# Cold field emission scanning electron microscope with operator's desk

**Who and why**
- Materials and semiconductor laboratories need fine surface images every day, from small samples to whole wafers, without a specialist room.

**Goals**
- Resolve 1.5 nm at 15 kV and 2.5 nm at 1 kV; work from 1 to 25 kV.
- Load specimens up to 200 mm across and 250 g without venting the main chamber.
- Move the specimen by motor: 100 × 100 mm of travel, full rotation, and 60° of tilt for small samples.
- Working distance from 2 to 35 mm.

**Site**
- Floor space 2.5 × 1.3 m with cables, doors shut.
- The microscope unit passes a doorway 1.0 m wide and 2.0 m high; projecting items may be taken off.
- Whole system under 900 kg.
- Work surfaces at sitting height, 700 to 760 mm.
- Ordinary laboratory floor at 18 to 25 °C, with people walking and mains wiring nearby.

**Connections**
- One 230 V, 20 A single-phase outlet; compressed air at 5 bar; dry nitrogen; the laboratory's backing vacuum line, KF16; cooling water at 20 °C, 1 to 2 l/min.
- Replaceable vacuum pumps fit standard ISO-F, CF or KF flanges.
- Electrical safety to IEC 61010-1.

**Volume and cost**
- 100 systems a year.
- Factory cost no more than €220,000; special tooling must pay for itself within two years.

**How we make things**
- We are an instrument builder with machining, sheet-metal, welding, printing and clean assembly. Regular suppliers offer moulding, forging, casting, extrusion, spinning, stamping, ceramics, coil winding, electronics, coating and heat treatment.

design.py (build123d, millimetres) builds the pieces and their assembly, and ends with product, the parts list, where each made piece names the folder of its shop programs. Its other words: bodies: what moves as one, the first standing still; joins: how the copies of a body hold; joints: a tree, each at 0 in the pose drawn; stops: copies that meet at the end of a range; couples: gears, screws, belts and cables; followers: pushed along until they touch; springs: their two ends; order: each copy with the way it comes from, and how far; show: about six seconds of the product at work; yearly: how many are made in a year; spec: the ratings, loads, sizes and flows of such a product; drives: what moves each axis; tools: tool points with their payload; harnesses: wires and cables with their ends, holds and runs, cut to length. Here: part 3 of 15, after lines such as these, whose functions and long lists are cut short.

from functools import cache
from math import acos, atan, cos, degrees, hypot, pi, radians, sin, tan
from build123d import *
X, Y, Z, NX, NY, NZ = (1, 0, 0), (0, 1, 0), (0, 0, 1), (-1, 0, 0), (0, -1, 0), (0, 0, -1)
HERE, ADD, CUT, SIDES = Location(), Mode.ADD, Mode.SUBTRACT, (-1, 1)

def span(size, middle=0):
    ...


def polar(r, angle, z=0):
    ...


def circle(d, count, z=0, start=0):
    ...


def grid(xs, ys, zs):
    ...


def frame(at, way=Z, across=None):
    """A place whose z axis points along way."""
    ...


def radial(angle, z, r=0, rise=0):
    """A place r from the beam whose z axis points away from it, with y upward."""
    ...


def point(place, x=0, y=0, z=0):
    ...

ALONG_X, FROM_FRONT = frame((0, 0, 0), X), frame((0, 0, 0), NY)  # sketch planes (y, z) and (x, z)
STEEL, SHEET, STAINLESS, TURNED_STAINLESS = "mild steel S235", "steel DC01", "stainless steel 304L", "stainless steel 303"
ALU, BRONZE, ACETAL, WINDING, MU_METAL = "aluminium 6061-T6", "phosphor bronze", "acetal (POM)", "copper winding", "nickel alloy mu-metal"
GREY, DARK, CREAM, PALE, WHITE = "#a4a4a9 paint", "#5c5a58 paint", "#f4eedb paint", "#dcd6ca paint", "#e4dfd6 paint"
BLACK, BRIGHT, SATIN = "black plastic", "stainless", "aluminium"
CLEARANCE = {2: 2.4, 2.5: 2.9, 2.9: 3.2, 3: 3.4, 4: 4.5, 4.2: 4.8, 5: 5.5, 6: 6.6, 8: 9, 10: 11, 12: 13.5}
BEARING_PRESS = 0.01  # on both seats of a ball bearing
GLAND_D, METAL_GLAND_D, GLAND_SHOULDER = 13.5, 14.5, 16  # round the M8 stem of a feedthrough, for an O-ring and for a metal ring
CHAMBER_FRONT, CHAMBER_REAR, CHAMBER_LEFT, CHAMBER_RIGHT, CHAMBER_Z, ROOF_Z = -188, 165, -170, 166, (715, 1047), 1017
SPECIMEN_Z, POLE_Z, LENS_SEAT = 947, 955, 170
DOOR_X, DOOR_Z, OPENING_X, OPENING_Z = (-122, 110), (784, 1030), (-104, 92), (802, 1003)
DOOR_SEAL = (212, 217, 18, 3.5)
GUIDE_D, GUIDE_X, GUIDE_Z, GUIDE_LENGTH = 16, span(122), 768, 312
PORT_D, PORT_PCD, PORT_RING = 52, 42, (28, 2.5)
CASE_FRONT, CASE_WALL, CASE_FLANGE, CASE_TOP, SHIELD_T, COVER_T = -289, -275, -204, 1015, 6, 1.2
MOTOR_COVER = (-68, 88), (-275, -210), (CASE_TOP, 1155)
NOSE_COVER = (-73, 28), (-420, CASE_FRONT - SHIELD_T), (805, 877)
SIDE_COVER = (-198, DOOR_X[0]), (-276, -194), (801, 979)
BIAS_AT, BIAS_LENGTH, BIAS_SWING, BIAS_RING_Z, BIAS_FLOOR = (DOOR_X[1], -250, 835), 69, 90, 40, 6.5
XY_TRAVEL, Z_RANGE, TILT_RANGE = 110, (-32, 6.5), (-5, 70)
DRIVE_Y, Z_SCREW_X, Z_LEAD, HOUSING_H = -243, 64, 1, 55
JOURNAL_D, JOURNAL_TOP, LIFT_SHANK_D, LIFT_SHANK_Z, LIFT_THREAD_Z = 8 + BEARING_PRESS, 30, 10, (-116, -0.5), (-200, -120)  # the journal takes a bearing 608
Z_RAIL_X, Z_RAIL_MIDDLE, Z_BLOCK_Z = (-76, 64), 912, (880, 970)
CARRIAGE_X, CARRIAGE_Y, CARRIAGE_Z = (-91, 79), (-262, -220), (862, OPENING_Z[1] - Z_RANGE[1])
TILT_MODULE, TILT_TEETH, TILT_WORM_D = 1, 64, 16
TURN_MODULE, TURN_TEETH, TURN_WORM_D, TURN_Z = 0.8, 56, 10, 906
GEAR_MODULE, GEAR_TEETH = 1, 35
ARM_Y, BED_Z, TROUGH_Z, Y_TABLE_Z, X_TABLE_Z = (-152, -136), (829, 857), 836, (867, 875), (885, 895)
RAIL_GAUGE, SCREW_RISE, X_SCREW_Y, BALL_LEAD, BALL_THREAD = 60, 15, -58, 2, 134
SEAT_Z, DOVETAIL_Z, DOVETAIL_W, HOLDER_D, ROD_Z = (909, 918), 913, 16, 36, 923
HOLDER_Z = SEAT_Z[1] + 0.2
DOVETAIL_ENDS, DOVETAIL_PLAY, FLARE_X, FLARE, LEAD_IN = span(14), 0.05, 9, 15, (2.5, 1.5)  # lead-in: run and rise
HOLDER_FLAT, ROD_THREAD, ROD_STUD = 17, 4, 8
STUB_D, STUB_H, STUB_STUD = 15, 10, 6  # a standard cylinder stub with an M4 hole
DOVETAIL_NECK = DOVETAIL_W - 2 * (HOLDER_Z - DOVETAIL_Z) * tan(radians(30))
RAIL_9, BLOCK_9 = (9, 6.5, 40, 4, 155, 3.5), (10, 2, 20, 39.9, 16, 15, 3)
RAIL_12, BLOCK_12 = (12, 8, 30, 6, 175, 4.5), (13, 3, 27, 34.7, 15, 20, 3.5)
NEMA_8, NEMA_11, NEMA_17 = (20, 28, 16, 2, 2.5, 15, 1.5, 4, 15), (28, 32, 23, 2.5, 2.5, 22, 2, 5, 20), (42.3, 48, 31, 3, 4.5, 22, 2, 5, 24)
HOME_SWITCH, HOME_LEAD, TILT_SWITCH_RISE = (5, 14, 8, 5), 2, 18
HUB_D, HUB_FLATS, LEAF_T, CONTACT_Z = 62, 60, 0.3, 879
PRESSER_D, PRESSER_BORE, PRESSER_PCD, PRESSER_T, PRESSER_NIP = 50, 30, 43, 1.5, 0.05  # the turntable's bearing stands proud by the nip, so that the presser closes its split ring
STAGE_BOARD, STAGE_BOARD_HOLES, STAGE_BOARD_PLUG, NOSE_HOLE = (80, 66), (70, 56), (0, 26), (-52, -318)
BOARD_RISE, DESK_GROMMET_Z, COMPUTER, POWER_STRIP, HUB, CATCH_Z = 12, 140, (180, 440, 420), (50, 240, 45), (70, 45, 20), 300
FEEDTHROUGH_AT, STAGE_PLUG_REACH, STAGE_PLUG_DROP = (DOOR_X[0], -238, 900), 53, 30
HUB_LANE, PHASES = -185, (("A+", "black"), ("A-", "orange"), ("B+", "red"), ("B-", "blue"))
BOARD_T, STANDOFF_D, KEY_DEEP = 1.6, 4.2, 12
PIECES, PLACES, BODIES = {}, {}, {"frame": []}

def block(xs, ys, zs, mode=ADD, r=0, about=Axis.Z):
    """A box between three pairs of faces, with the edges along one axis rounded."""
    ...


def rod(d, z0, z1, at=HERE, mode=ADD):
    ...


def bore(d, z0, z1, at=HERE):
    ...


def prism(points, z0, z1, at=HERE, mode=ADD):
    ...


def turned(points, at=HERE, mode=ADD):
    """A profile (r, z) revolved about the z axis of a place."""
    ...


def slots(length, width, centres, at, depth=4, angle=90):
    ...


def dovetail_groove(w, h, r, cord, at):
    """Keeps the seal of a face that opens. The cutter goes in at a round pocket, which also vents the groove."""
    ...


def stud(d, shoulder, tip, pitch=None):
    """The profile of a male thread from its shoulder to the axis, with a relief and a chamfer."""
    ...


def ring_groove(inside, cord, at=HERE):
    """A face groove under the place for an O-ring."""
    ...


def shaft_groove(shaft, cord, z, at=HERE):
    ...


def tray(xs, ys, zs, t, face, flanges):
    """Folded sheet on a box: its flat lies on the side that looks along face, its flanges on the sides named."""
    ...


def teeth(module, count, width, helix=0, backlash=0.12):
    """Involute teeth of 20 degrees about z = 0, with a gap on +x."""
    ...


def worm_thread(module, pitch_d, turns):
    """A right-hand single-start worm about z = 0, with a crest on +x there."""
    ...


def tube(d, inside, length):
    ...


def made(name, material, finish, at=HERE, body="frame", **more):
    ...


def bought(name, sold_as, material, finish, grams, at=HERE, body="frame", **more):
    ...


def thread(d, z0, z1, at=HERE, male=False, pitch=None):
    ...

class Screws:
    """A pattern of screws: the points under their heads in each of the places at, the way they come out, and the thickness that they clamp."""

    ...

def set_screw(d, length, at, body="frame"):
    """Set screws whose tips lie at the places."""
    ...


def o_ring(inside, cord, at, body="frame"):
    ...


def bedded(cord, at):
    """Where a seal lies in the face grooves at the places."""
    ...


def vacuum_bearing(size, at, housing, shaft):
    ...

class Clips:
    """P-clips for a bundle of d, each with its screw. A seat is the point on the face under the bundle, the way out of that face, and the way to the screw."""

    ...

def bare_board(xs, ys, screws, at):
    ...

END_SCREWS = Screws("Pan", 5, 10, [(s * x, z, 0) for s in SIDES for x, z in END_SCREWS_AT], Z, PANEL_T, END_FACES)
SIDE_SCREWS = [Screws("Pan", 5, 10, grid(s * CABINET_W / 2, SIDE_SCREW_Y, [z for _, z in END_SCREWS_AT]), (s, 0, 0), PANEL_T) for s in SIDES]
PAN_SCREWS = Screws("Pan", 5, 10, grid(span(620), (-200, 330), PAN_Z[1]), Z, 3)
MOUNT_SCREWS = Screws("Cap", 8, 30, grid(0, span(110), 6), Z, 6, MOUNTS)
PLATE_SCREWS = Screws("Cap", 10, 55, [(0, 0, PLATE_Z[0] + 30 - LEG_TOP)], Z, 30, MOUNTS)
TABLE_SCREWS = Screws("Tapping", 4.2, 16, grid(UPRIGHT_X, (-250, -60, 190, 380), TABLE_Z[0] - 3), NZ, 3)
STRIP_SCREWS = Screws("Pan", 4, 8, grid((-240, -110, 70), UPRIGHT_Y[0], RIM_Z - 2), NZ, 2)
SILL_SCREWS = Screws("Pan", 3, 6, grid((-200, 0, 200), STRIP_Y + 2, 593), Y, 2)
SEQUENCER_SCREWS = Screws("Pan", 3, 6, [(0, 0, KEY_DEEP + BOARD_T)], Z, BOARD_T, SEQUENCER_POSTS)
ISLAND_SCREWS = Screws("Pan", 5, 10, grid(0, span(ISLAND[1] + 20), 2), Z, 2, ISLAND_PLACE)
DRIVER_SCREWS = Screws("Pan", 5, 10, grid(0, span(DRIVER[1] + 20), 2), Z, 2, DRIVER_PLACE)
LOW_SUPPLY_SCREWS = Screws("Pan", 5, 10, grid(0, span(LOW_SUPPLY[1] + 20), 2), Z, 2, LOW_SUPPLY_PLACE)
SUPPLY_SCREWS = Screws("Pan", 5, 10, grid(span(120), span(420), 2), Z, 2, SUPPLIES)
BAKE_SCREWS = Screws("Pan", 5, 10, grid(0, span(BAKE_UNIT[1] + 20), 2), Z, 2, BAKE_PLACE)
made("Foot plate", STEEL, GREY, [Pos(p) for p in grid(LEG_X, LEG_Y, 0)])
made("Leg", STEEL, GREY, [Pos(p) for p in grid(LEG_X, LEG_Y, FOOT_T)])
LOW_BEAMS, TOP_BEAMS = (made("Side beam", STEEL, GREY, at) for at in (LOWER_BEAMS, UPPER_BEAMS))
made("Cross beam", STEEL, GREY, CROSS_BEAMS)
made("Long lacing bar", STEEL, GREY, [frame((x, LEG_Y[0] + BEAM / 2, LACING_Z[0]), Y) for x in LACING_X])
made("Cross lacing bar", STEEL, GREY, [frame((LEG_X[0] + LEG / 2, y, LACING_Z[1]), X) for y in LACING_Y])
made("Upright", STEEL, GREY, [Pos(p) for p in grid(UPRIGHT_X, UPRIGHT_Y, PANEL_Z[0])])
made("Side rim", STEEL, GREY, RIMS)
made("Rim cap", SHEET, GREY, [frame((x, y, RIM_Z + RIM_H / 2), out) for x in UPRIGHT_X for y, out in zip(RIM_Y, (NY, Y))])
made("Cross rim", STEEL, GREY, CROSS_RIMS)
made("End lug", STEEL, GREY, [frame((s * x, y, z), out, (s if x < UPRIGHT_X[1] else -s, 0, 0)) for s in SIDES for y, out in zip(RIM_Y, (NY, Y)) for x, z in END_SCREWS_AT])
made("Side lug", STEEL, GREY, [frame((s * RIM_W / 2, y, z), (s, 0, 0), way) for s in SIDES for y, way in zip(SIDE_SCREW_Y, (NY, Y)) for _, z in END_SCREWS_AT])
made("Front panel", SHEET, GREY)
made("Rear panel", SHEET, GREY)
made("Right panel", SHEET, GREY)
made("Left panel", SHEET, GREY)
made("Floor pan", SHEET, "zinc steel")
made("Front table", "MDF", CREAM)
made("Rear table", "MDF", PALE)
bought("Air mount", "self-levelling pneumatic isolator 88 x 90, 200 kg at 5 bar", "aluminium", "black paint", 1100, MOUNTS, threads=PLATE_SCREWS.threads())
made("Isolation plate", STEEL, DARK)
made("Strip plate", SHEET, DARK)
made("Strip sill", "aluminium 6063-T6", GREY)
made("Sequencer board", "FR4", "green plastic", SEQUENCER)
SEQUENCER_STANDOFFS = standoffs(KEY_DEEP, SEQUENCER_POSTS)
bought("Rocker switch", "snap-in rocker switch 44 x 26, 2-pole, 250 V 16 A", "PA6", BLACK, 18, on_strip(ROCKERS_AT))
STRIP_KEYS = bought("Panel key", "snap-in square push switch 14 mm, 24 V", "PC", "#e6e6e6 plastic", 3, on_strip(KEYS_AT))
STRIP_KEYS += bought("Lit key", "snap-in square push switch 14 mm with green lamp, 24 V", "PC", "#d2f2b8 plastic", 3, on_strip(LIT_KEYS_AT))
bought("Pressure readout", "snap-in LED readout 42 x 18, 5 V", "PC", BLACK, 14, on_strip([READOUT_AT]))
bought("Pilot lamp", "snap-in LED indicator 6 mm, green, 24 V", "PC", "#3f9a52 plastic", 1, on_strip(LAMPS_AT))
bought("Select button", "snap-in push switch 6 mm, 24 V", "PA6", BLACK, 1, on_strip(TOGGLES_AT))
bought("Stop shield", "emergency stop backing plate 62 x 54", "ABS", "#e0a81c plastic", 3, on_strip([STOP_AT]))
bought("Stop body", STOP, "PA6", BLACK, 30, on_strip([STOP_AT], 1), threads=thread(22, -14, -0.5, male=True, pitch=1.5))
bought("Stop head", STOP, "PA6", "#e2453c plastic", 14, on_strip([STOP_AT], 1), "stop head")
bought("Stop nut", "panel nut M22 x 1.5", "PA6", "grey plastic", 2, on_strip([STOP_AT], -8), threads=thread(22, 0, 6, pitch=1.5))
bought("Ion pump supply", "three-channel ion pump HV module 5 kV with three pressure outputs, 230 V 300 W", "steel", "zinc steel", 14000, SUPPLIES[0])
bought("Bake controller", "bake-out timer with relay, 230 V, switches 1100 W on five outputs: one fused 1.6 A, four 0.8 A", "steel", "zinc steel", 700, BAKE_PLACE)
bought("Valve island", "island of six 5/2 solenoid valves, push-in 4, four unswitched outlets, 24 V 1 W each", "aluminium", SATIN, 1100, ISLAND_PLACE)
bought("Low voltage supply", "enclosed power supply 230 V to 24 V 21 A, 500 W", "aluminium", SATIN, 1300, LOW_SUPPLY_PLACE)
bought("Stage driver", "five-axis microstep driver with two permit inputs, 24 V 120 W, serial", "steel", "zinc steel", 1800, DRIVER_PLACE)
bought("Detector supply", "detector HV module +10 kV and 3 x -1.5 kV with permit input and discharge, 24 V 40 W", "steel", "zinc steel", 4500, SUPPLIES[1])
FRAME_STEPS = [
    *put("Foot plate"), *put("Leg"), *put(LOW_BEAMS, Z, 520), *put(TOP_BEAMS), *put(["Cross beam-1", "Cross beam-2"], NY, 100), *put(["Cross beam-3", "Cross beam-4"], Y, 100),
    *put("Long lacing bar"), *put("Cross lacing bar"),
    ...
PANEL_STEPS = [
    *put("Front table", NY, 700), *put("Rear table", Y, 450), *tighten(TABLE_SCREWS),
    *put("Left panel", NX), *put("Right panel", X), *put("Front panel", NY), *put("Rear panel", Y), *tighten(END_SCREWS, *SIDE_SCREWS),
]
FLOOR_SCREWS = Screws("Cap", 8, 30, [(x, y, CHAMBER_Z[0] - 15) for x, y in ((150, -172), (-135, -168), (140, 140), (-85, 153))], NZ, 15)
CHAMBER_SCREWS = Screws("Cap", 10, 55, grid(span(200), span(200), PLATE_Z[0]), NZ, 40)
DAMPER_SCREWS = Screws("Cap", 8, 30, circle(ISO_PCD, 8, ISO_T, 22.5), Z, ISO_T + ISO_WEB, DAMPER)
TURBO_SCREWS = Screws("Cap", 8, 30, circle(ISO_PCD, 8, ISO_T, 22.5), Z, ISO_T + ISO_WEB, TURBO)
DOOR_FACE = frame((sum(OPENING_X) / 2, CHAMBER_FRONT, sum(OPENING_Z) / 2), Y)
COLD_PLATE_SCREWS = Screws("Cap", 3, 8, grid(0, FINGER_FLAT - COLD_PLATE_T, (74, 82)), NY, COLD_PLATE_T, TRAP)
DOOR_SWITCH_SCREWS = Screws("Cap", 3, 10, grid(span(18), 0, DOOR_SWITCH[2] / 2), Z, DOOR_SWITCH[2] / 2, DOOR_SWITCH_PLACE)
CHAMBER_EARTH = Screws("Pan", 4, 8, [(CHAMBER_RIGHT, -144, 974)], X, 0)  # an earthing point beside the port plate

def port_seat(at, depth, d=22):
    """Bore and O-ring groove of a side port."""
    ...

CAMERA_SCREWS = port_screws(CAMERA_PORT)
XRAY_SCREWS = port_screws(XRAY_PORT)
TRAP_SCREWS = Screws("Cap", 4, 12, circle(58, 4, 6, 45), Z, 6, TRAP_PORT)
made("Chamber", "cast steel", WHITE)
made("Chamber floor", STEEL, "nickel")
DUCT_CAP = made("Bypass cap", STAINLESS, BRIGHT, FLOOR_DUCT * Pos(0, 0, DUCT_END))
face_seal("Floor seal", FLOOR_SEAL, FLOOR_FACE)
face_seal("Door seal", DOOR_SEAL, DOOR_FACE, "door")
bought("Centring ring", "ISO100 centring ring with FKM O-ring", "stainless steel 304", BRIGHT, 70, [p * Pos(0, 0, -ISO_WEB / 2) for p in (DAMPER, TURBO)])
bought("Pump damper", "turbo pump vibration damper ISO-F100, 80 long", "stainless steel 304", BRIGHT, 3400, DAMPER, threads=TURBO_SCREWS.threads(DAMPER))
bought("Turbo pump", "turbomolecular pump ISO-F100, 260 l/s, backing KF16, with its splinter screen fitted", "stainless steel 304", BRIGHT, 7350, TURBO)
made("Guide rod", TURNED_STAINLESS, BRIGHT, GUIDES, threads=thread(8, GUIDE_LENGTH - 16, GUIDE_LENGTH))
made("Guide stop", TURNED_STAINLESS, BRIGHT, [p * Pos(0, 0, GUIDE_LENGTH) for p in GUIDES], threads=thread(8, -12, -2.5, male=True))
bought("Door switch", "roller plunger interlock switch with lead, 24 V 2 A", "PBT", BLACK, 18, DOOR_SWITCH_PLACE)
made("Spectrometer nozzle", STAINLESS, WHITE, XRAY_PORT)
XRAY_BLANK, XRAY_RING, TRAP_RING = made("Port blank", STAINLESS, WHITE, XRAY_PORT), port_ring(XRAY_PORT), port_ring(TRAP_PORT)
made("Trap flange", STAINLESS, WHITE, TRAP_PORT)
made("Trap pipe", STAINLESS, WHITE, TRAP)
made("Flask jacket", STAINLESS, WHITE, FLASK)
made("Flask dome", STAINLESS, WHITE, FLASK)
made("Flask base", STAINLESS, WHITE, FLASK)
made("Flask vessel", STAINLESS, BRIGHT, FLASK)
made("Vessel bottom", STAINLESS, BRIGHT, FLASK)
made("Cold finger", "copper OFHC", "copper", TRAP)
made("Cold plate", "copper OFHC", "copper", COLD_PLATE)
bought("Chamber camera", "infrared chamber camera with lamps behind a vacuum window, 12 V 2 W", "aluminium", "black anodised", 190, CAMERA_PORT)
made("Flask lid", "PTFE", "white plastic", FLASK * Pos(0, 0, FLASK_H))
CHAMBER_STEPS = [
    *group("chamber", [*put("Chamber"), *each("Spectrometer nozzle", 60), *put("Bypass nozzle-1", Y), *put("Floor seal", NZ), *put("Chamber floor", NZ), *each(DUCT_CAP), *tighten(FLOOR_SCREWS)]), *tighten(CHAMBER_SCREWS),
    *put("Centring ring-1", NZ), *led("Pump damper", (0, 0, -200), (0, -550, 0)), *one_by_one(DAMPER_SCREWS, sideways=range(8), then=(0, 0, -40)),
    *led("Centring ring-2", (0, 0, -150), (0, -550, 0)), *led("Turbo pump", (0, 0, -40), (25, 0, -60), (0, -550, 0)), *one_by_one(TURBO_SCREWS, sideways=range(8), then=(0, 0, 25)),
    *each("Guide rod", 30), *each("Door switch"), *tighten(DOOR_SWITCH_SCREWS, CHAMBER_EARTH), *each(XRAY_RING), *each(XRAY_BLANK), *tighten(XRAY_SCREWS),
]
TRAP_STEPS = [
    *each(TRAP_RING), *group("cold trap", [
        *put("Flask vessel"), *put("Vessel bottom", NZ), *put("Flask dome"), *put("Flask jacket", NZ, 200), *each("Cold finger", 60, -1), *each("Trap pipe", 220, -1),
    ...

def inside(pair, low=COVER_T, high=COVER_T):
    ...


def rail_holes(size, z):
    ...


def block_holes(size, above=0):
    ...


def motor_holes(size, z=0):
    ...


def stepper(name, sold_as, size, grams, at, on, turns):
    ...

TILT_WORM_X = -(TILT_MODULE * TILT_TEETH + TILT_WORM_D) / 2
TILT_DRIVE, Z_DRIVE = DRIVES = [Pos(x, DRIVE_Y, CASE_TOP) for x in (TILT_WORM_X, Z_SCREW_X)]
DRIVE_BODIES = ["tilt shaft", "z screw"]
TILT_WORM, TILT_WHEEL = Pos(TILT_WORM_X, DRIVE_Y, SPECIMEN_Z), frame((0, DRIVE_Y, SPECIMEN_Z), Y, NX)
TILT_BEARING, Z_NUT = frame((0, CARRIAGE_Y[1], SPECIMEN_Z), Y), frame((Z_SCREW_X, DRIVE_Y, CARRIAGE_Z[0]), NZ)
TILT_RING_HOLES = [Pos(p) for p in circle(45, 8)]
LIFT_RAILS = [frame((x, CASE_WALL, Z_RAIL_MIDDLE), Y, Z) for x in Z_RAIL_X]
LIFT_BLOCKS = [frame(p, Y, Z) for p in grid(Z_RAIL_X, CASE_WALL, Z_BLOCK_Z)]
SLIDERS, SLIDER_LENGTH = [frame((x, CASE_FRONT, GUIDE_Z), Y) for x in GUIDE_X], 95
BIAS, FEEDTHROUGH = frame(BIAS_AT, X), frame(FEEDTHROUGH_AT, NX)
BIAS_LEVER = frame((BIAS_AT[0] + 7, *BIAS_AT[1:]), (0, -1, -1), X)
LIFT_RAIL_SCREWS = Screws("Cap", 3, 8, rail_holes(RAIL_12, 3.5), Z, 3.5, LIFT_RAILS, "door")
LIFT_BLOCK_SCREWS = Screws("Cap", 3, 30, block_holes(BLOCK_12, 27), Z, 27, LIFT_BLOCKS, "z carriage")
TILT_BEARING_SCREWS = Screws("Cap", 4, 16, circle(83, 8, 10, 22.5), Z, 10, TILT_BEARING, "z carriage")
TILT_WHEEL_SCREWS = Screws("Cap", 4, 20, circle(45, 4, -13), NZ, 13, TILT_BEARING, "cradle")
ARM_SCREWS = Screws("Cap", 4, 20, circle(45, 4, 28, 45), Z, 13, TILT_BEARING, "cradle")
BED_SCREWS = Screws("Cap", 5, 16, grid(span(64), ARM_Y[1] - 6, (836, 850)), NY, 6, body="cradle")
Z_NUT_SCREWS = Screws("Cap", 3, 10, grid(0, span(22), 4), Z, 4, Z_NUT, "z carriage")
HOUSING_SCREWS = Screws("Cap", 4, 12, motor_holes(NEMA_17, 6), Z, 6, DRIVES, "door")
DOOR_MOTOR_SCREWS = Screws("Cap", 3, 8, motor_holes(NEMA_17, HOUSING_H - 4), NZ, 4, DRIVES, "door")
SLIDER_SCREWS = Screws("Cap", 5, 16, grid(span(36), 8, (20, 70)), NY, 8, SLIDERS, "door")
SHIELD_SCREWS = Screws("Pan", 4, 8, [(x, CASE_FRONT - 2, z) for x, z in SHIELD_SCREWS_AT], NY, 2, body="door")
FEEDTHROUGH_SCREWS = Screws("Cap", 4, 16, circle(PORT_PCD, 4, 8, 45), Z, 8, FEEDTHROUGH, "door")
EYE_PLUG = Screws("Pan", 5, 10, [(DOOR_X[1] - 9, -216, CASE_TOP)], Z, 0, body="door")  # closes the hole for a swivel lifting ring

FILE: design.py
BIAS_SCREWS = Screws("Cap", 4, 16, grid(0, span(26), 8), Z, 8, BIAS, "door")
BIAS_CAP_SCREWS = Screws("Pan", 3, 6, grid(span(26), 0, BIAS_LENGTH), Z, 2, BIAS, "door")
MOTOR_BACK_SCREWS = Screws("Pan", 3, 6, grid(12, (-260, -225), CASE_TOP + 1.5), Z, 1.5, body="door")
NOSE_BACK_SCREWS = Screws("Pan", 3, 6, grid((-55, 10), NOSE_COVER[1][1] - 1.5, 845), NY, 1.5, body="door")
SIDE_BACK_SCREWS = Screws("Pan", 3, 6, grid(DOOR_X[0] - 1.5, -240, (830, 950)), NX, 1.5, body="door")
MOTOR_COVER_SCREWS = [Screws("Pan", 3, 6, [(x, -240, 1060)], out, COVER_T, body="door") for x, out in zip(MOTOR_COVER[0], (NX, X))]
NOSE_COVER_SCREWS = [Screws("Pan", 3, 6, [(x, -345, 845)], out, COVER_T, body="door") for x, out in zip(NOSE_COVER[0], (NX, X))]
SIDE_COVER_SCREWS = Screws("Pan", 3, 6, grid(DOOR_X[0] - 9, SIDE_COVER[1][0], (880, 960)), NY, COVER_T, body="door")
DOOR_DETENT = frame((0, -GUIDE_D / 2, SLIDER_LENGTH / 2), Y)
NOSE_FLOOR = Pos(sum(NOSE_COVER[0]) / 2, NOSE_COVER[1][0] + 42, NOSE_COVER[2][0])
STAGE_BOARD_POSTS, STAGE_BOARD_PLACE = [NOSE_FLOOR * Pos(p) for p in grid(*map(span, STAGE_BOARD_HOLES), 0)], NOSE_FLOOR * Pos(0, 0, BOARD_RISE)
STAGE_BOARD_SCREWS = Screws("Pan", 3, 6, [(0, 0, BOARD_RISE + BOARD_T)], Z, BOARD_T, STAGE_BOARD_POSTS, "door")
Z_SWITCH = frame((Z_RAIL_X[0], CARRIAGE_Y[1], CARRIAGE_Z[1] - HOME_SWITCH[1] - 0.5), Y, Z)
TILT_SPACER = frame((-HUB_D / 2 - HOME_SWITCH[1] - 6, CARRIAGE_Y[1], SPECIMEN_Z), Y, X)
TILT_SWITCH = TILT_SPACER * Pos(0, 0, TILT_SWITCH_RISE)
TILT_FLAG = Screws("Cap", 5, 16, [(-HUB_D / 2, -197, SPECIMEN_Z)], NX, 0, body="cradle")  # its head trips the tilt switch
TILT_SWITCH_SCREW = Screws("Cap", 3, 30, [(0, 0, HOME_SWITCH[3])], Z, HOME_SWITCH[3] + TILT_SWITCH_RISE, TILT_SWITCH, "z carriage")
CASE_CLIPS = Clips(4, [((-100, -220, CASE_TOP), Z, Y), ((-100, -226, CASE_TOP), Z, NY)], "door")
CARRIAGE_CLIP = Clips(3, [((Z_RAIL_X[0], CARRIAGE_Y[1], 930), Y, X)], "z carriage")
HUB_CLIP = Clips(4, [((0, HUB_LANE, SPECIMEN_Z - HUB_FLATS / 2), NZ, Y)], "cradle")
CROWN_CLIPS = Clips(3, [((0, y, SPECIMEN_Z + HUB_FLATS / 2), Z, way) for y, way in ((HUB_LANE, Y), (sum(ARM_Y) / 2, NY))], "cradle")


def switch_screw(at, body):
    return Screws("Cap", 3, 10, [(0, 0, HOME_SWITCH[3])], Z, HOME_SWITCH[3], at, body)


Z_SWITCH_SCREW = switch_screw(Z_SWITCH, "z carriage")


def make_home_switch():
    tail, tip, w, t = HOME_SWITCH
    with BuildPart() as switch:
        block((-tail, tip), span(w), (0, t), r=1)
        bore(3.2, 0, t)
    return switch.part


def make_switch_spacer():
    return tube(6, 3.2, TILT_SWITCH_RISE)


def make_stage_board():
    return bare_board(*map(span, STAGE_BOARD), STAGE_BOARD_SCREWS, STAGE_BOARD_PLACE)


def make_stage_case():
    with BuildPart() as case:
        block(DOOR_X, (CASE_FLANGE, CHAMBER_FRONT), DOOR_Z, r=2, about=Axis.Y)
        block(DOOR_X, (CASE_FRONT, CASE_FLANGE), (DOOR_Z[0], CASE_TOP), r=2, about=Axis.Y)
        block(OPENING_X, (CASE_WALL, CHAMBER_FRONT), OPENING_Z, CUT, 11, Axis.Y)
        dovetail_groove(*DOOR_SEAL, DOOR_FACE)
        bore(12, OPENING_Z[1] - CASE_TOP, 0, DRIVES)
        for drive in DRIVES:
            ring_groove(14, 2, drive)
        bore(8, OPENING_X[1] - DOOR_X[1], 0, BIAS)
        ring_groove(14, 2, BIAS)
        port_seat(FEEDTHROUGH, OPENING_X[0] - DOOR_X[0])
        for pattern in (LIFT_RAIL_SCREWS, HOUSING_SCREWS, SLIDER_SCREWS, SHIELD_SCREWS, BIAS_SCREWS, MOTOR_BACK_SCREWS, SIDE_BACK_SCREWS, EYE_PLUG, FEEDTHROUGH_SCREWS, CASE_CLIPS.screws):
            pattern.tap(HERE)
    return case.part


def make_door_shield():
    with BuildPart() as shield:
        block(DOOR_X, (CASE_FRONT - SHIELD_T, CASE_FRONT), (DOOR_Z[0], CASE_TOP), r=2, about=Axis.Y)
        chamfer(shield.edges().group_by(Axis.Y)[0], 1)
        SHIELD_SCREWS.clear(sink=4)
        NOSE_BACK_SCREWS.tap(past=2)
    return shield.part


def make_door_slider():
    top = DOOR_Z[0] - GUIDE_Z
    with BuildPart() as slider:
        prism([(-24, top), (-24, 8), (-13, 8), (-13, -14, 4), (13, -14, 4), (13, 8), (24, 8), (24, top)], 0, SLIDER_LENGTH)
        bore(18, 0, SLIDER_LENGTH)
        bore(4, -8, 0, DOOR_DETENT)
        SLIDER_SCREWS.clear()
    return slider.part


def make_drive_housing():
    with BuildPart() as housing:
        rod(30, 0, HOUSING_H)
        for zs in ((0, 6), (HOUSING_H - 4, HOUSING_H)):
            block(span(42), span(42), zs, r=4)
        bore(8.2, 0, 10)
        shaft_groove(8, 2, 4)
        bore(16, 9, 10)
        bore(22 - BEARING_PRESS, 10, 17)  # bearing 608
        bore(22.1, 17, HOUSING_H)  # the motor's pilot
        slots(24, 8, [(0, 31)], frame((0, -13, 0), NY))  # for the coupling's key
        HOUSING_SCREWS.clear()
        DOOR_MOTOR_SCREWS.clear()
    return housing.part


COUPLING_SET = [frame((0, -4, 24), NY), frame((0, -2.5, 38), NY)]


def make_drive_coupling():  # its nose stands on the bearing's inner ring
    eye = JOURNAL_D / 2 + 0.02
    with BuildPart() as coupling:
        turned([(eye, 17), (6, 17), (6, 18), (8, 18), (8, 44), (2.5, 44), (2.5, JOURNAL_TOP + 0.5), (eye, JOURNAL_TOP + 0.5)])
        bore(3, -2, 6, COUPLING_SET)
    return coupling.part


def journal(foot):
    """The profile of a drive shaft's upper end."""
    return [(JOURNAL_D / 2, foot), (JOURNAL_D / 2, JOURNAL_TOP - 1), (JOURNAL_D / 2 - 0.6, JOURNAL_TOP), (0, JOURNAL_TOP)]


def make_lift_screw():
    (low, high), tip, shank = LIFT_SHANK_Z, LIFT_THREAD_Z[0], LIFT_SHANK_D / 2
    with BuildPart() as screw:
        turned([(0, tip), (3.2, tip), (4, tip + 0.8), (4, low - 1), (shank, low), (shank, high), *journal(high)])
    return screw.part


def make_lift_nut():
    with BuildPart() as nut:
        turned([(4, 4), (15, 4), (15, 0), (7, 0), (7, -10), (4, -10)])
        Z_NUT_SCREWS.clear()
    return nut.part


def make_tilt_shaft():
    with BuildPart() as shaft:
        turned([(0, -10), *journal(-10)])
        block(span(4.95), span(4.95), (-100, -10))
    return shaft.part

def make_tilt_worm():
    end, seat = 3 * pi * TILT_MODULE, (12 + BEARING_PRESS) / 2  # bearings 6801
    with BuildPart() as worm:
        worm_thread(TILT_MODULE, TILT_WORM_D, 6)
        for s in SIDES:
            turned([(0, s * end), (6.6, s * end), (6.6, s * 20), (seat, s * 20), (seat, s * 25), (0, s * 25)])
        bore(7.5, -25, 12)
        block(span(5), span(5), (12, 25), CUT)
    return worm.part


def make_worm_retainer():
    with BuildPart() as retainer:
        turned([(8.5, 25), (10.4, 25), (10.4, 37), (11, 37), (11, 48), (8.5, 48)])
        block(span(3), span(24), (45, 48), CUT)
    return retainer.part


def make_tilt_wheel():
    with BuildPart() as wheel:
        teeth(TILT_MODULE, TILT_TEETH, 10, degrees(atan(TILT_MODULE / TILT_WORM_D)))
        rod(56, 5, CARRIAGE_Y[1] - DRIVE_Y)
        rod(34.97, 5, CARRIAGE_Y[1] - DRIVE_Y + 4)
        bore(26, -5, 30)
        TILT_WHEEL_SCREWS.clear(TILT_WHEEL, sink=17)
    return wheel.part


def make_lift_carriage():
    with BuildPart() as carriage:
        block(CARRIAGE_X, CARRIAGE_Y, CARRIAGE_Z, r=4, about=Axis.Y)
        block(span(40), CARRIAGE_Y, (OPENING_Z[0] - Z_RANGE[0], CARRIAGE_Z[0]))  # the lower stop
        bore(70, -30, 0, TILT_BEARING)
        bore(26, -42, 0, TILT_BEARING)
        for d, z in ((10, -50), (17, -26), (21 - BEARING_PRESS, -25), (22, 35)):  # bearings 6801
            bore(d, z, 50, TILT_WORM)
        bore(11, -140, 0, Z_NUT)
        bore(14.1, -11, 0, Z_NUT)
        LIFT_BLOCK_SCREWS.clear(HERE, sink=15)
        TILT_BEARING_SCREWS.tap(HERE)
        for pattern in (Z_NUT_SCREWS, Z_SWITCH_SCREW, TILT_SWITCH_SCREW, CARRIAGE_CLIP.screws):
            pattern.tap(HERE)
    return carriage.part


def make_tilt_arm():
    face = ARM_Y[1] - CARRIAGE_Y[1]
    with BuildPart() as arm:
        side = [(42, BED_Z[0]), (42, BED_Z[1]), (HUB_D / 2, 866, 12), (HUB_D / 2, SPECIMEN_Z)]
        prism([*side, *[(-p[0], *p[1:]) for p in side[::-1]]], -ARM_Y[1], -ARM_Y[0], FROM_FRONT)
        turned([(0, 11), (17.48, 11), (17.48, 15), (28, 15), (28, 16), (HUB_D / 2, 16), (HUB_D / 2, face), (0, face)], TILT_BEARING)
        for s in SIDES:  # flats for the clips
            block(span(HUB_D), (CARRIAGE_Y[1], ARM_Y[s > 0]), (SPECIMEN_Z + s * HUB_FLATS / 2, SPECIMEN_Z + s * HUB_D), CUT)
        for pattern in (HUB_CLIP.screws, CROWN_CLIPS.screws, TILT_FLAG):
            pattern.tap(HERE)
        bore(26, 11, face, TILT_BEARING)
        block(span(36), ARM_Y, span(34, TROUGH_Z + SCREW_RISE), CUT, 4, Axis.Y)  # room for the Y motor
        ARM_SCREWS.clear(HERE, sink=face)
        BED_SCREWS.clear(sink=12)
    return arm.part


def make_motor_cover():
    with BuildPart() as cover:
        tray(*MOTOR_COVER, COVER_T, NY, (X, NX, Z))
        block(span(6, MOTOR_COVER[0][0]), (-232, -200), span(36, CASE_TOP), CUT, 4, Axis.X)  # lets the motors' cables out
        for side in MOTOR_COVER_SCREWS:
            side.clear()
    return cover.part


def make_motor_cover_back():
    with BuildPart() as back:
        tray(inside(MOTOR_COVER[0]), inside(MOTOR_COVER[1], 7, 0), inside(MOTOR_COVER[2], 0, 3), 1.5, Y, (X, NX, NZ))
        for x in (TILT_WORM_X, Z_SCREW_X):
            block(span(56, x), (MOTOR_COVER[1][0], DRIVE_Y + 24), span(16, CASE_TOP), CUT)
        block(span(6, MOTOR_COVER[0][0]), (-232, -215), span(36, CASE_TOP), CUT, 4, Axis.X)
        MOTOR_BACK_SCREWS.clear()
        for side in MOTOR_COVER_SCREWS:
            side.tap()
    return back.part


def make_nose_cover():
    with BuildPart() as cover:
        tray(*NOSE_COVER, COVER_T, Z, (X, NX, NY))
        for side in NOSE_COVER_SCREWS:
            side.clear()
    return cover.part


def make_nose_chassis():
    with BuildPart() as chassis:
        tray(inside(NOSE_COVER[0]), inside(NOSE_COVER[1], 2, 0), inside(NOSE_COVER[2], 0, 20), 1.5, NZ, (X, NX, Y))
        NOSE_BACK_SCREWS.clear()
        bore(STANDOFF_D, 0, 2, STAGE_BOARD_POSTS)
        bore(28, 0, 2, Pos(*NOSE_HOLE, NOSE_COVER[2][0]))
        for side in NOSE_COVER_SCREWS:
            side.tap()
    return chassis.part


def make_connector_cover():
    with BuildPart() as cover:
        tray(*SIDE_COVER, COVER_T, NX, (Y, NY, Z))
        SIDE_COVER_SCREWS.clear()
    return cover.part


def make_connector_bracket():
    with BuildPart() as bracket:
        tray(inside(SIDE_COVER[0], 8, 0), inside(SIDE_COVER[1], high=3), inside(SIDE_COVER[2], 10, 10), 1.5, X, (NY,))
        bore(PORT_D + 2, 0, 2, FEEDTHROUGH)
        SIDE_BACK_SCREWS.clear()
        SIDE_COVER_SCREWS.tap()
    return bracket.part


def make_stage_feedthrough():
    with BuildPart() as socket:
        turned([(0, -6), (9, -6), (9, 0), (PORT_D / 2, 0), (PORT_D / 2, 8), (11.5, 8), (11.5, 26), (0, 26)])
        FEEDTHROUGH_SCREWS.clear()
    return socket.part


def make_stage_plug():
    with BuildPart() as plug:
        turned([(11.5, 16), (14, 16), (14, STAGE_PLUG_REACH + 13, 3), (0, STAGE_PLUG_REACH + 13), (0, 26), (11.5, 26)])
        rod(20, 0, STAGE_PLUG_DROP, frame((0, 0, STAGE_PLUG_REACH), NY))
    return plug.part


def make_bias_post():
    with BuildPart() as post:
        rod(39.9, 0, BIAS_LENGTH - 2)
        bore(8, 0, 8)
        bore(GLAND_D, BIAS_FLOOR, 8)  # an O-ring under the feedthrough's shoulder
        bore(GLAND_SHOULDER + 0.5, 8, BIAS_LENGTH)
        with BuildSketch() as sector:  # the lever's tip runs in this recess
            Polygon((3 * 2**0.5, 0), (-60, 60 + 3 * 2**0.5), (-60, -60 - 3 * 2**0.5), align=None)
            Circle(14, mode=CUT)
            fillet(sector.vertices().group_by(Axis.X)[-1], 3)
        extrude(amount=10.2, mode=CUT)
        turned([(18.3, BIAS_RING_Z - 1.3), (20, BIAS_RING_Z - 1.3), (20, BIAS_RING_Z + 1.3), (18.3, BIAS_RING_Z + 1.3)], mode=CUT)  # a friction ring holds the cover
        BIAS_SCREWS.clear(sink=BIAS_LENGTH)
        BIAS_CAP_SCREWS.tap()
    return post.part


def make_bias_feedthrough():
    with BuildPart() as pin:
        turned([(0, -24), (1, -24), (1, -6), (3, -6), (3, 0), (4, 0), (4, 8), (GLAND_SHOULDER / 2, 8), (GLAND_SHOULDER / 2, BIAS_LENGTH - 3), (3.95, BIAS_LENGTH - 3), (3.95, BIAS_LENGTH + 6), (0, BIAS_LENGTH + 6)])
    return pin.part


def make_bias_cover():
    with BuildPart() as cover:
        rod(52, 1, BIAS_LENGTH - 2.1)
        prism([(-26, 0), (26, 0), (26, 45, 2), (-26, 45, 2)], 3, BIAS_LENGTH - 2.1)  # runs out into the barrel
        bore(40, 0, BIAS_LENGTH)
        bore(6, 15, 30, BIAS.inverse() * BIAS_LEVER)
    return cover.part


def make_bias_cap():
    with BuildPart() as cap:
        rod(46, BIAS_LENGTH - 2, BIAS_LENGTH)
        bore(8, BIAS_LENGTH - 2, BIAS_LENGTH)
        BIAS_CAP_SCREWS.clear()
    return cap.part


def make_bias_lever():
    with BuildPart() as lever:
        turned([(0, 17.5), (2.4, 17.5), (3, 18.1), (3, 76), (5.5, 76), (5.5, 104, 1), (0, 104)])
    return lever.part


# ---------------------------------------------------------------- Stage tables

Y_SCREW, X_SCREW = BALL_SCREWS = [frame((0, 0, TROUGH_Z + SCREW_RISE), NY), frame((0, X_SCREW_Y, Y_TABLE_Z[1] + SCREW_RISE), NX)]
Y_MOTOR, X_MOTOR = TABLE_MOTORS = [frame((0, -113, TROUGH_Z + SCREW_RISE), Y), frame((-71, X_SCREW_Y - GEAR_MODULE * GEAR_TEETH, Y_TABLE_Z[1] + SCREW_RISE), NX)]
SCREW_BLOCKS = [screw * turn * Pos(0, 0, BALL_THREAD / 2) for screw in BALL_SCREWS for turn in (HERE, Rot(0, 180, 0))]
Y_RAILS, X_RAILS = [frame((x, 0, BED_Z[1]), Z, Y) for x in span(RAIL_GAUGE)], [Pos(0, y, Y_TABLE_Z[1]) for y in span(RAIL_GAUGE)]
UNDER, OVER = ["cradle", "cradle", "y table", "y table"], ["y table", "y table", "x table", "x table"]
GEARS = [X_SCREW * Pos(0, 0, 82.5), X_MOTOR * Pos(0, 0, 11.5)]
TURN_WORM = frame((0, (TURN_MODULE * TURN_TEETH + TURN_WORM_D) / 2, TURN_Z), X, NY)
TURN_WHEEL, TURN_MOTOR = frame((0, 0, TURN_Z), Z, Y), TURN_WORM * Pos(0, 0, -24)
GEAR_SET, WORM_SET, SLEEVE_SET = frame((0, 2.5, 5.5), Y), frame((0, -2, -13), NY), [frame((0, 2.5, z), Y) for z in span(11)]
Y_COUPLING, DETENT = Y_SCREW * Pos(0, 0, 92), Pos(0, 0, DOVETAIL_Z)

TABLE_RAIL_SCREWS = Screws("Cap", 3, 8, rail_holes(RAIL_9, 3), Z, 3, Y_RAILS + X_RAILS, UNDER)
TABLE_BLOCK_SCREWS = Screws("Vented", 3, 6, block_holes(BLOCK_9, 3.5), Z, 3.5, Y_RAILS + X_RAILS, OVER)
NUT_SCREWS = Screws("Cap", 3, 10, [polar(10.5, a, 8) for a in (30, 150, 210, 330)], Z, 4, BALL_SCREWS, OVER[1:3])
SCREW_BLOCK_SCREWS = Screws("Cap", 3, 10, grid(span(21), -SCREW_RISE - 3.5, 4), NY, 3.5, SCREW_BLOCKS, UNDER)
BRACKET_SCREWS = Screws("Cap", 3, 10, grid(span(34), -SCREW_RISE - 3.5, 3), NY, 3.5, TABLE_MOTORS, UNDER[1:3])
TABLE_MOTOR_SCREWS = Screws("Cap", 2.5, 5, motor_holes(NEMA_11, 3), Z, 3, TABLE_MOTORS, UNDER[1:3])
TURN_MOTOR_SCREWS = Screws("Cap", 2, 5, motor_holes(NEMA_8, 3)[:3], Z, 3, TURN_MOTOR, "x table")  # the fourth hole lies behind the bearing's presser
SEAT_SCREWS = Screws("Cap", 3, 10, grid(0, span(28), SEAT_Z[0] + 5), Z, 5, body="turntable")
ROD_SOCKET = radial(0, ROD_Z, HOLDER_FLAT)
Y_SWITCH = frame((42, -74 + XY_TRAVEL / 2 - HOME_LEAD, Y_TABLE_Z[0] - HOME_SWITCH[1] - 1), X, Z)
X_SWITCH = frame((HOME_LEAD - XY_TRAVEL / 2 - 20, HOME_SWITCH[1] + 1 - (RAIL_GAUGE - BLOCK_9[2]) / 2, Y_TABLE_Z[1]), Z, NY)
PRESSER_TOP = X_TABLE_Z[1] + PRESSER_T
PRESSER_SCREWS = Screws("Vented", 3, 6, circle(PRESSER_PCD, 3, PRESSER_TOP, 90), Z, PRESSER_T, body="x table")
TURN_SWITCH = frame((0, -13 - HOME_SWITCH[1], PRESSER_TOP), Z, Y)
Y_SWITCH_SCREW, X_SWITCH_SCREW, TURN_SWITCH_SCREW = switch_screw(Y_SWITCH, "cradle"), switch_screw(X_SWITCH, "y table"), switch_screw(TURN_SWITCH, "x table")
CRADLE_CLIPS = Clips(3, [((42 * s, y, 843), (s, 0, 0), NZ) for s, y in ((1, -116), (1, 60), (-1, 0))], "cradle")
Y_TABLE_CLIPS = Clips(3, [((-72, 10, Y_TABLE_Z[0]), NZ, X), ((0, 42, Y_TABLE_Z[1] + 1), Y, NZ)], "y table")
X_TABLE_CLIP = Clips(3, [((0, 42, X_TABLE_Z[1]), Y, NZ)], "x table")
CONTACT_SCREWS = Screws("Cap", 2, 5, grid(span(30), 16, X_TABLE_Z[0] - 1.5), NZ, 1.5, body="x table")
LEAF_SCREW = Screws("Cap", 2, 5, [(0, 13, CONTACT_Z - LEAF_T)], NZ, LEAF_T, body="x table")


def nut_lug(screw):
    """Carries a ball nut; its tongue meets the screw's bearing blocks at the ends of the travel."""
    prism([(-14, -10), (14, -10), (14, 16), (-14, 16)], -8, 4, screw)
    prism([(-14, 10), (14, 10), (14, 16), (-14, 16)], *span(BALL_THREAD - XY_TRAVEL), screw)
    bore(14, -8, 4, screw)
    NUT_SCREWS.tap(HERE)


def make_cradle():
    with BuildPart() as cradle:
        block(span(84), (ARM_Y[1], 80), BED_Z)
        block(span(42), (ARM_Y[1], 80), (TROUGH_Z, BED_Z[1]), CUT)
        BED_SCREWS.tap()
        for pattern in (TABLE_RAIL_SCREWS, Y_SWITCH_SCREW, CRADLE_CLIPS.screws):
            pattern.tap(HERE)
        SCREW_BLOCK_SCREWS.clear(HERE, sink=4)
        BRACKET_SCREWS.clear(HERE, sink=4)
    return cradle.part


def make_y_table():
    with BuildPart() as table:
        prism([(-78, -114, 4), (-34, -114, 4), (-34, -74, 6), (78, -74, 4), (78, 42, 4), (-78, 42, 4)], *Y_TABLE_Z)
        nut_lug(Y_SCREW)
        for pattern in (TABLE_RAIL_SCREWS, X_SWITCH_SCREW, Y_TABLE_CLIPS.screws):
            pattern.tap(HERE, past=4)
        TABLE_BLOCK_SCREWS.clear(HERE, sink=5)
        SCREW_BLOCK_SCREWS.clear(HERE, sink=5)
        BRACKET_SCREWS.clear(HERE, sink=5)
    return table.part


def make_x_table():
    with BuildPart() as table:
        prism([(-24, 42), (-24, -42), (-4, -42, 2.5), (-4, X_SCREW_Y + 9), (8, X_SCREW_Y + 9), (8, -42, 2.5), (24, -42), (24, 42)], *inside(X_TABLE_Z, 0, PRESSER_NIP))
        nut_lug(X_SCREW)
        for zs in ((-24, -21), (19, 24)):  # cheeks for the motor and the worm's far end
            prism([(-10.5, -10.5), (10.5, -10.5), (10.5, 12), (-10.5, 12)], *zs, TURN_WORM)
        bore(15.1, -24, -21, TURN_WORM)
        bore(6, 19, 24, TURN_WORM)
        TURN_MOTOR_SCREWS.clear(HERE)
        bore(36, X_TABLE_Z[1] - 8, X_TABLE_Z[1])
        bore(31, *X_TABLE_Z)
        TABLE_BLOCK_SCREWS.clear(HERE, sink=7)
        for pattern in (PRESSER_SCREWS, TURN_SWITCH_SCREW, CONTACT_SCREWS, X_TABLE_CLIP.screws):
            pattern.tap(HERE, past=6)
    return table.part


def make_screw_block():
    with BuildPart() as support:
        prism([(-14, -SCREW_RISE), (14, -SCREW_RISE), (14, 6), (7, 13), (-7, 13), (-14, 6)], 0, 8)
        bore(13 - BEARING_PRESS, 0, 5)  # bearing 686
        bore(10, 5, 8)
        SCREW_BLOCK_SCREWS.tap()
    return support.part


def make_motor_bracket():
    with BuildPart() as bracket:
        block(span(40), (-SCREW_RISE, 15.5), (0, 6))
        bore(22.1, 0, 6)
        TABLE_MOTOR_SCREWS.clear(sink=3)
        BRACKET_SCREWS.tap()
    return bracket.part


def make_table_coupling():
    with BuildPart() as sleeve:
        rod(12, -10, 10)
        bore(5, -10, 10)
        bore(3, -2, 4, SLEEVE_SET)
    return sleeve.part


def make_table_gear():
    with BuildPart() as gear:
        teeth(GEAR_MODULE, GEAR_TEETH, 5)
        rod(12, 2.5, 8.5)
        bore(5, -3, 9)
        bore(3, -2, 4, GEAR_SET)
    return gear.part


def make_turn_worm():
    end = 3 * pi * TURN_MODULE
    with BuildPart() as worm:
        worm_thread(TURN_MODULE, TURN_WORM_D, 6)
        turned([(0, -end), (3.9, -end), (3.9, -10), (5, -10), (5, -17), (2, -17), (2, -8.5), (0, -8.5)])
        rod(3.96, end, 24)
        bore(3, -1, 4, WORM_SET)
    return worm.part


def make_worm_bush():
    return tube(6.05, 4, 5)


def make_bearing_presser():  # the home switch stands on its tail
    zs = X_TABLE_Z[1], PRESSER_TOP
    with BuildPart() as presser:
        rod(PRESSER_D, *zs)
        block(span(HOME_SWITCH[2] + 2), (point(TURN_SWITCH)[1] - HOME_SWITCH[0], 0), zs, r=2)
        bore(PRESSER_BORE, *zs)
        bore(CLEARANCE[3], -PRESSER_T, 0, TURN_SWITCH)
        PRESSER_SCREWS.clear()
    return presser.part


def make_turn_wheel():
    with BuildPart() as wheel:
        teeth(TURN_MODULE, TURN_TEETH, 6, degrees(atan(TURN_MODULE / TURN_WORM_D)))
        rod(24, X_TABLE_Z[1] - TURN_Z, -3)
        rod(20.01, X_TABLE_Z[1] - TURN_Z - 8, -3)
        bore(10, -20, 3)
        bore(4, 0, 12, radial(180, PRESSER_TOP + 3 - TURN_Z))  # the home mark
        SEAT_SCREWS.tap(TURN_WHEEL)
    return wheel.part


def dovetail(play, xs, mode, at=HERE):
    foot, neck = DOVETAIL_W / 2 + play, DOVETAIL_NECK / 2 + play
    prism([(-foot, DOVETAIL_Z), (foot, DOVETAIL_Z), (neck, HOLDER_Z), (-neck, HOLDER_Z)], *xs, at * ALONG_X, mode)


def dovetail_end(play, x, mode):
    turned([(0, DOVETAIL_Z), (DOVETAIL_W / 2 + play, DOVETAIL_Z), (DOVETAIL_NECK / 2 + play, HOLDER_Z), (0, HOLDER_Z)], Pos(x, 0, 0), mode)


def make_dovetail_seat():  # its mouth flares toward the airlock; its closed end stops the holder on the axis
    rim, foot, (run, rise) = 20, DOVETAIL_W / 2 + DOVETAIL_PLAY, LEAD_IN
    with BuildPart() as seat:
        turned([(0, SEAT_Z[0]), (rim, SEAT_Z[0]), (rim, SEAT_Z[1] - rise), (rim - run, SEAT_Z[1]), (0, SEAT_Z[1])])
        dovetail(DOVETAIL_PLAY, (DOVETAIL_ENDS[0], rim + 1), CUT)
        dovetail_end(DOVETAIL_PLAY, DOVETAIL_ENDS[0], CUT)
        for s in SIDES:
            dovetail(DOVETAIL_PLAY, (-1, rim), CUT, Pos(FLARE_X, s * foot, 0) * Rot(0, 0, s * FLARE) * Pos(0, -s * foot, 0))
        bore(6, SEAT_Z[0], DOVETAIL_Z)
        SEAT_SCREWS.clear(sink=4)
    return seat.part


def make_seat_pin():
    """Carries the specimen's bias up the axis of rotation to the plunger."""
    with BuildPart() as pin:
        turned([(0, CONTACT_Z - 0.2), (2.5, CONTACT_Z - 0.2), (2.5, 900), (4, 900), (4, SEAT_Z[0]), (3.03, SEAT_Z[0]), (3.03, DOVETAIL_Z - 0.6), (2.8, DOVETAIL_Z - 0.2), (0, DOVETAIL_Z - 0.2)])
        bore(3.3, CONTACT_Z - 1, DOVETAIL_Z)
        bore(4, DOVETAIL_Z - 11, DOVETAIL_Z)
    return pin.part


def make_contact_block():
    with BuildPart() as insulator:
        block(span(38), (9, 20), (CONTACT_Z, X_TABLE_Z[0]), r=1)
        CONTACT_SCREWS.clear(sink=5)
        LEAF_SCREW.tap(past=2)
    return insulator.part


def make_contact_leaf():
    with BuildPart() as leaf:
        prism([(-2.5, -3, 1), (2.5, -3, 1), (2.5, 16, 1), (-2.5, 16, 1), (-2.5, 12), (-8, 12), (-8, 9.5), (-2.5, 9.5)], CONTACT_Z - LEAF_T, CONTACT_Z)
        LEAF_SCREW.clear(d=2.2)
    return leaf.part


def make_ball_plunger():
    with BuildPart() as plunger:
        rod(4, -9, -0.3)
        with Locations((0, 0, -0.75)):
            Sphere(1.25)
    return plunger.part


def make_specimen_holder():  # the transfer rod screws into its side, up to the flat
    rim, nose, (run, rise) = HOLDER_D / 2, DOVETAIL_ENDS[1] + DOVETAIL_W / 2, LEAD_IN
    with BuildPart() as holder:
        turned([(0, HOLDER_Z), (rim, HOLDER_Z), (rim, 929), (5, 929), (5, SPECIMEN_Z - STUB_H), *stud(4, SPECIMEN_Z - STUB_H, SPECIMEN_Z - STUB_H + STUB_STUD)])
        dovetail(0, DOVETAIL_ENDS, ADD)
        for x in DOVETAIL_ENDS:
            dovetail_end(0, x, ADD)
        turned([(nose - run - 1, DOVETAIL_Z), (nose + 1, DOVETAIL_Z), (nose + 1, DOVETAIL_Z + rise), (nose, DOVETAIL_Z + rise)], mode=CUT)
        turned([(0, 0), (1.05, 0), (0, 1.05)], DETENT, CUT)
        block((HOLDER_FLAT, rim), span(HOLDER_D), (HOLDER_Z, SPECIMEN_Z), CUT)
        turned([(0, 0), (ROD_THREAD / 2 + 1, 0), (ROD_THREAD / 2, -1), (ROD_THREAD / 2, -ROD_STUD - 3), (0, -ROD_STUD - 3)], ROD_SOCKET, CUT)
    return holder.part


def make_specimen_stub():
    with BuildPart() as stub:
        rod(STUB_D, -STUB_H, 0)
        bore(4, -STUB_H, -1.5)
    return stub.part


made("Stage case", STEEL, WHITE, body="door")
made("Door shield", STEEL, WHITE, body="door")
made("Door slider", ALU, "black anodised", SLIDERS, "door")
bought("Guide bush", "flanged plain bush 16 x 18 x 17, flange 24, plastic", "acetal", BLACK, 1.6, [p * end for p in SLIDERS for end in (Rot(180, 0, 0), Pos(0, 0, SLIDER_LENGTH))], "door")
bought("Lift rail", "profile rail and carriage miniature 12, stainless, 175 long, drilled at 30, 2.84 kN", "stainless steel", "ground steel", 114, LIFT_RAILS, "door")

bought("Lift block", PIECES["Lift rail"]["bought"], "stainless steel", "ground steel", 34, LIFT_BLOCKS, "z carriage", threads=thread(3, -BLOCK_12[6], 0, [Pos(p) for p in block_holes(BLOCK_12)]))
made("Lift carriage", ALU, SATIN, body="z carriage", threads=thread(22, 35, 49.5, TILT_WORM, pitch=1))
made("Lift nut", BRONZE, "bronze", Z_NUT, "z carriage", threads=thread(8, -10, 4, pitch=Z_LEAD))
made("Lift screw", TURNED_STAINLESS, BRIGHT, Z_DRIVE, "z screw", threads=thread(8, *LIFT_THREAD_Z, male=True, pitch=Z_LEAD))
made("Tilt shaft", TURNED_STAINLESS, BRIGHT, TILT_DRIVE, "tilt shaft")
made("Tilt worm", TURNED_STAINLESS, BRIGHT, TILT_WORM, "tilt worm")
WORM_BEARINGS = [vacuum_bearing("6801", TILT_WORM * Pos(0, 0, z), "z carriage", "tilt worm") for z in (-25, 20)]
made("Worm retainer", TURNED_STAINLESS, BRIGHT, TILT_WORM, "z carriage", threads=thread(22, 37, 48, male=True, pitch=1))
made("Tilt wheel", BRONZE, "bronze", TILT_WHEEL, "cradle")
bought("Tilt bearing outer", "bolted crossed roller bearing 35 x 95 x 15, static 22.3 kN, with PFPE vacuum grease", "bearing steel", "ground steel", 371, TILT_BEARING, "z carriage")
bought("Tilt bearing inner", PIECES["Tilt bearing outer"]["bought"], "bearing steel", "ground steel", 249, TILT_BEARING, "cradle", threads=thread(4, 0, 15, TILT_RING_HOLES))
made("Drive housing", ALU, SATIN, DRIVES, "door")
HOUSING_RINGS, SHAFT_RINGS = o_ring(14, 2, bedded(2, DRIVES), "door"), o_ring(8, 2, [p * Pos(0, 0, 4) for p in DRIVES], "door")
DRIVE_BEARINGS = [vacuum_bearing("608", p * Pos(0, 0, 10), "door", body) for p, body in zip(DRIVES, DRIVE_BODIES)]
made("Drive coupling", TURNED_STAINLESS, BRIGHT, DRIVES, DRIVE_BODIES)
DRIVE_SET_SCREWS = [c for p, body in zip(DRIVES, DRIVE_BODIES) for c in set_screw(3, 3, [p * s for s in COUPLING_SET], body)]
stepper("Door motor", "NEMA stepper motor 17, 42 x 48, round shaft 5, 0.55 N m", NEMA_17, 370, [p * frame((0, 0, HOUSING_H), NZ) for p in DRIVES], "door", DRIVE_BODIES)
made("Tilt arm", ALU, SATIN, body="cradle")
made("Cradle", ALU, SATIN, body="cradle")
bought("Table rail", "profile rail and carriage miniature 9, long, stainless, 155 long, drilled at 40, 2.55 kN", "stainless steel", "ground steel", 59, Y_RAILS + X_RAILS, UNDER)
bought("Table block", PIECES["Table rail"]["bought"], "stainless steel", "ground steel", 26, Y_RAILS + X_RAILS, OVER, threads=thread(3, -BLOCK_9[6], 0, [Pos(p) for p in block_holes(BLOCK_9)]))
bought("Ball screw", "ball screw and nut 8 x 2, thread 134 long, 1.3 kN", "stainless steel", "bright steel", 56, BALL_SCREWS, ["y screw", "x screw"], threads=thread(8, *span(BALL_THREAD), male=True, pitch=BALL_LEAD))
bought("Ball nut", PIECES["Ball screw"]["bought"], "stainless steel", "grey steel", 19, BALL_SCREWS, OVER[1:3], threads=thread(8, -8, 8, pitch=BALL_LEAD))
made("Screw block", ALU, SATIN, SCREW_BLOCKS, UNDER)
SCREW_BEARINGS = [vacuum_bearing("686", p, on, turns) for p, on, turns in zip(SCREW_BLOCKS, UNDER, ("y screw", "y screw", "x screw", "x screw"))]
made("Motor bracket", ALU, SATIN, TABLE_MOTORS, UNDER[1:3])
stepper("Table motor", "vacuum stepper motor NEMA 11, 28 x 32, round shaft 5, 0.06 N m", NEMA_11, 110, TABLE_MOTORS, UNDER[1:3], ["y screw", "x motor"])
made("Table coupling", TURNED_STAINLESS, BRIGHT, Y_COUPLING, "y screw")
made("Table gear", BRONZE, "bronze", GEARS, ["x screw", "x motor"])
SLEEVE_SET_SCREWS, GEAR_SET_SCREWS = set_screw(3, 3, [Y_COUPLING * s for s in SLEEVE_SET], "y screw"), set_screw(3, 3, [p * GEAR_SET for p in GEARS], ["x screw", "x motor"])
made("Y table", ALU, SATIN, body="y table")
made("X table", ALU, SATIN, body="x table")
bought("Turn bearing outer", "crossed roller bearing 20 x 36 x 8, split outer ring, 3.1 kN, with PFPE vacuum grease", "bearing steel", "ground steel", 23.6, Pos(0, 0, X_TABLE_Z[1] - 8), "x table")
bought("Turn bearing inner", PIECES["Turn bearing outer"]["bought"], "bearing steel", "ground steel", 16.4, Pos(0, 0, X_TABLE_Z[1] - 8), "turntable")
made("Bearing presser", STAINLESS, BRIGHT, body="x table")
made("Turn wheel", BRONZE, "bronze", TURN_WHEEL, "turntable")
made("Turn worm", TURNED_STAINLESS, BRIGHT, TURN_WORM, "turn worm")
made("Worm bush", BRONZE, "bronze", TURN_WORM * Pos(0, 0, 19), "x table")
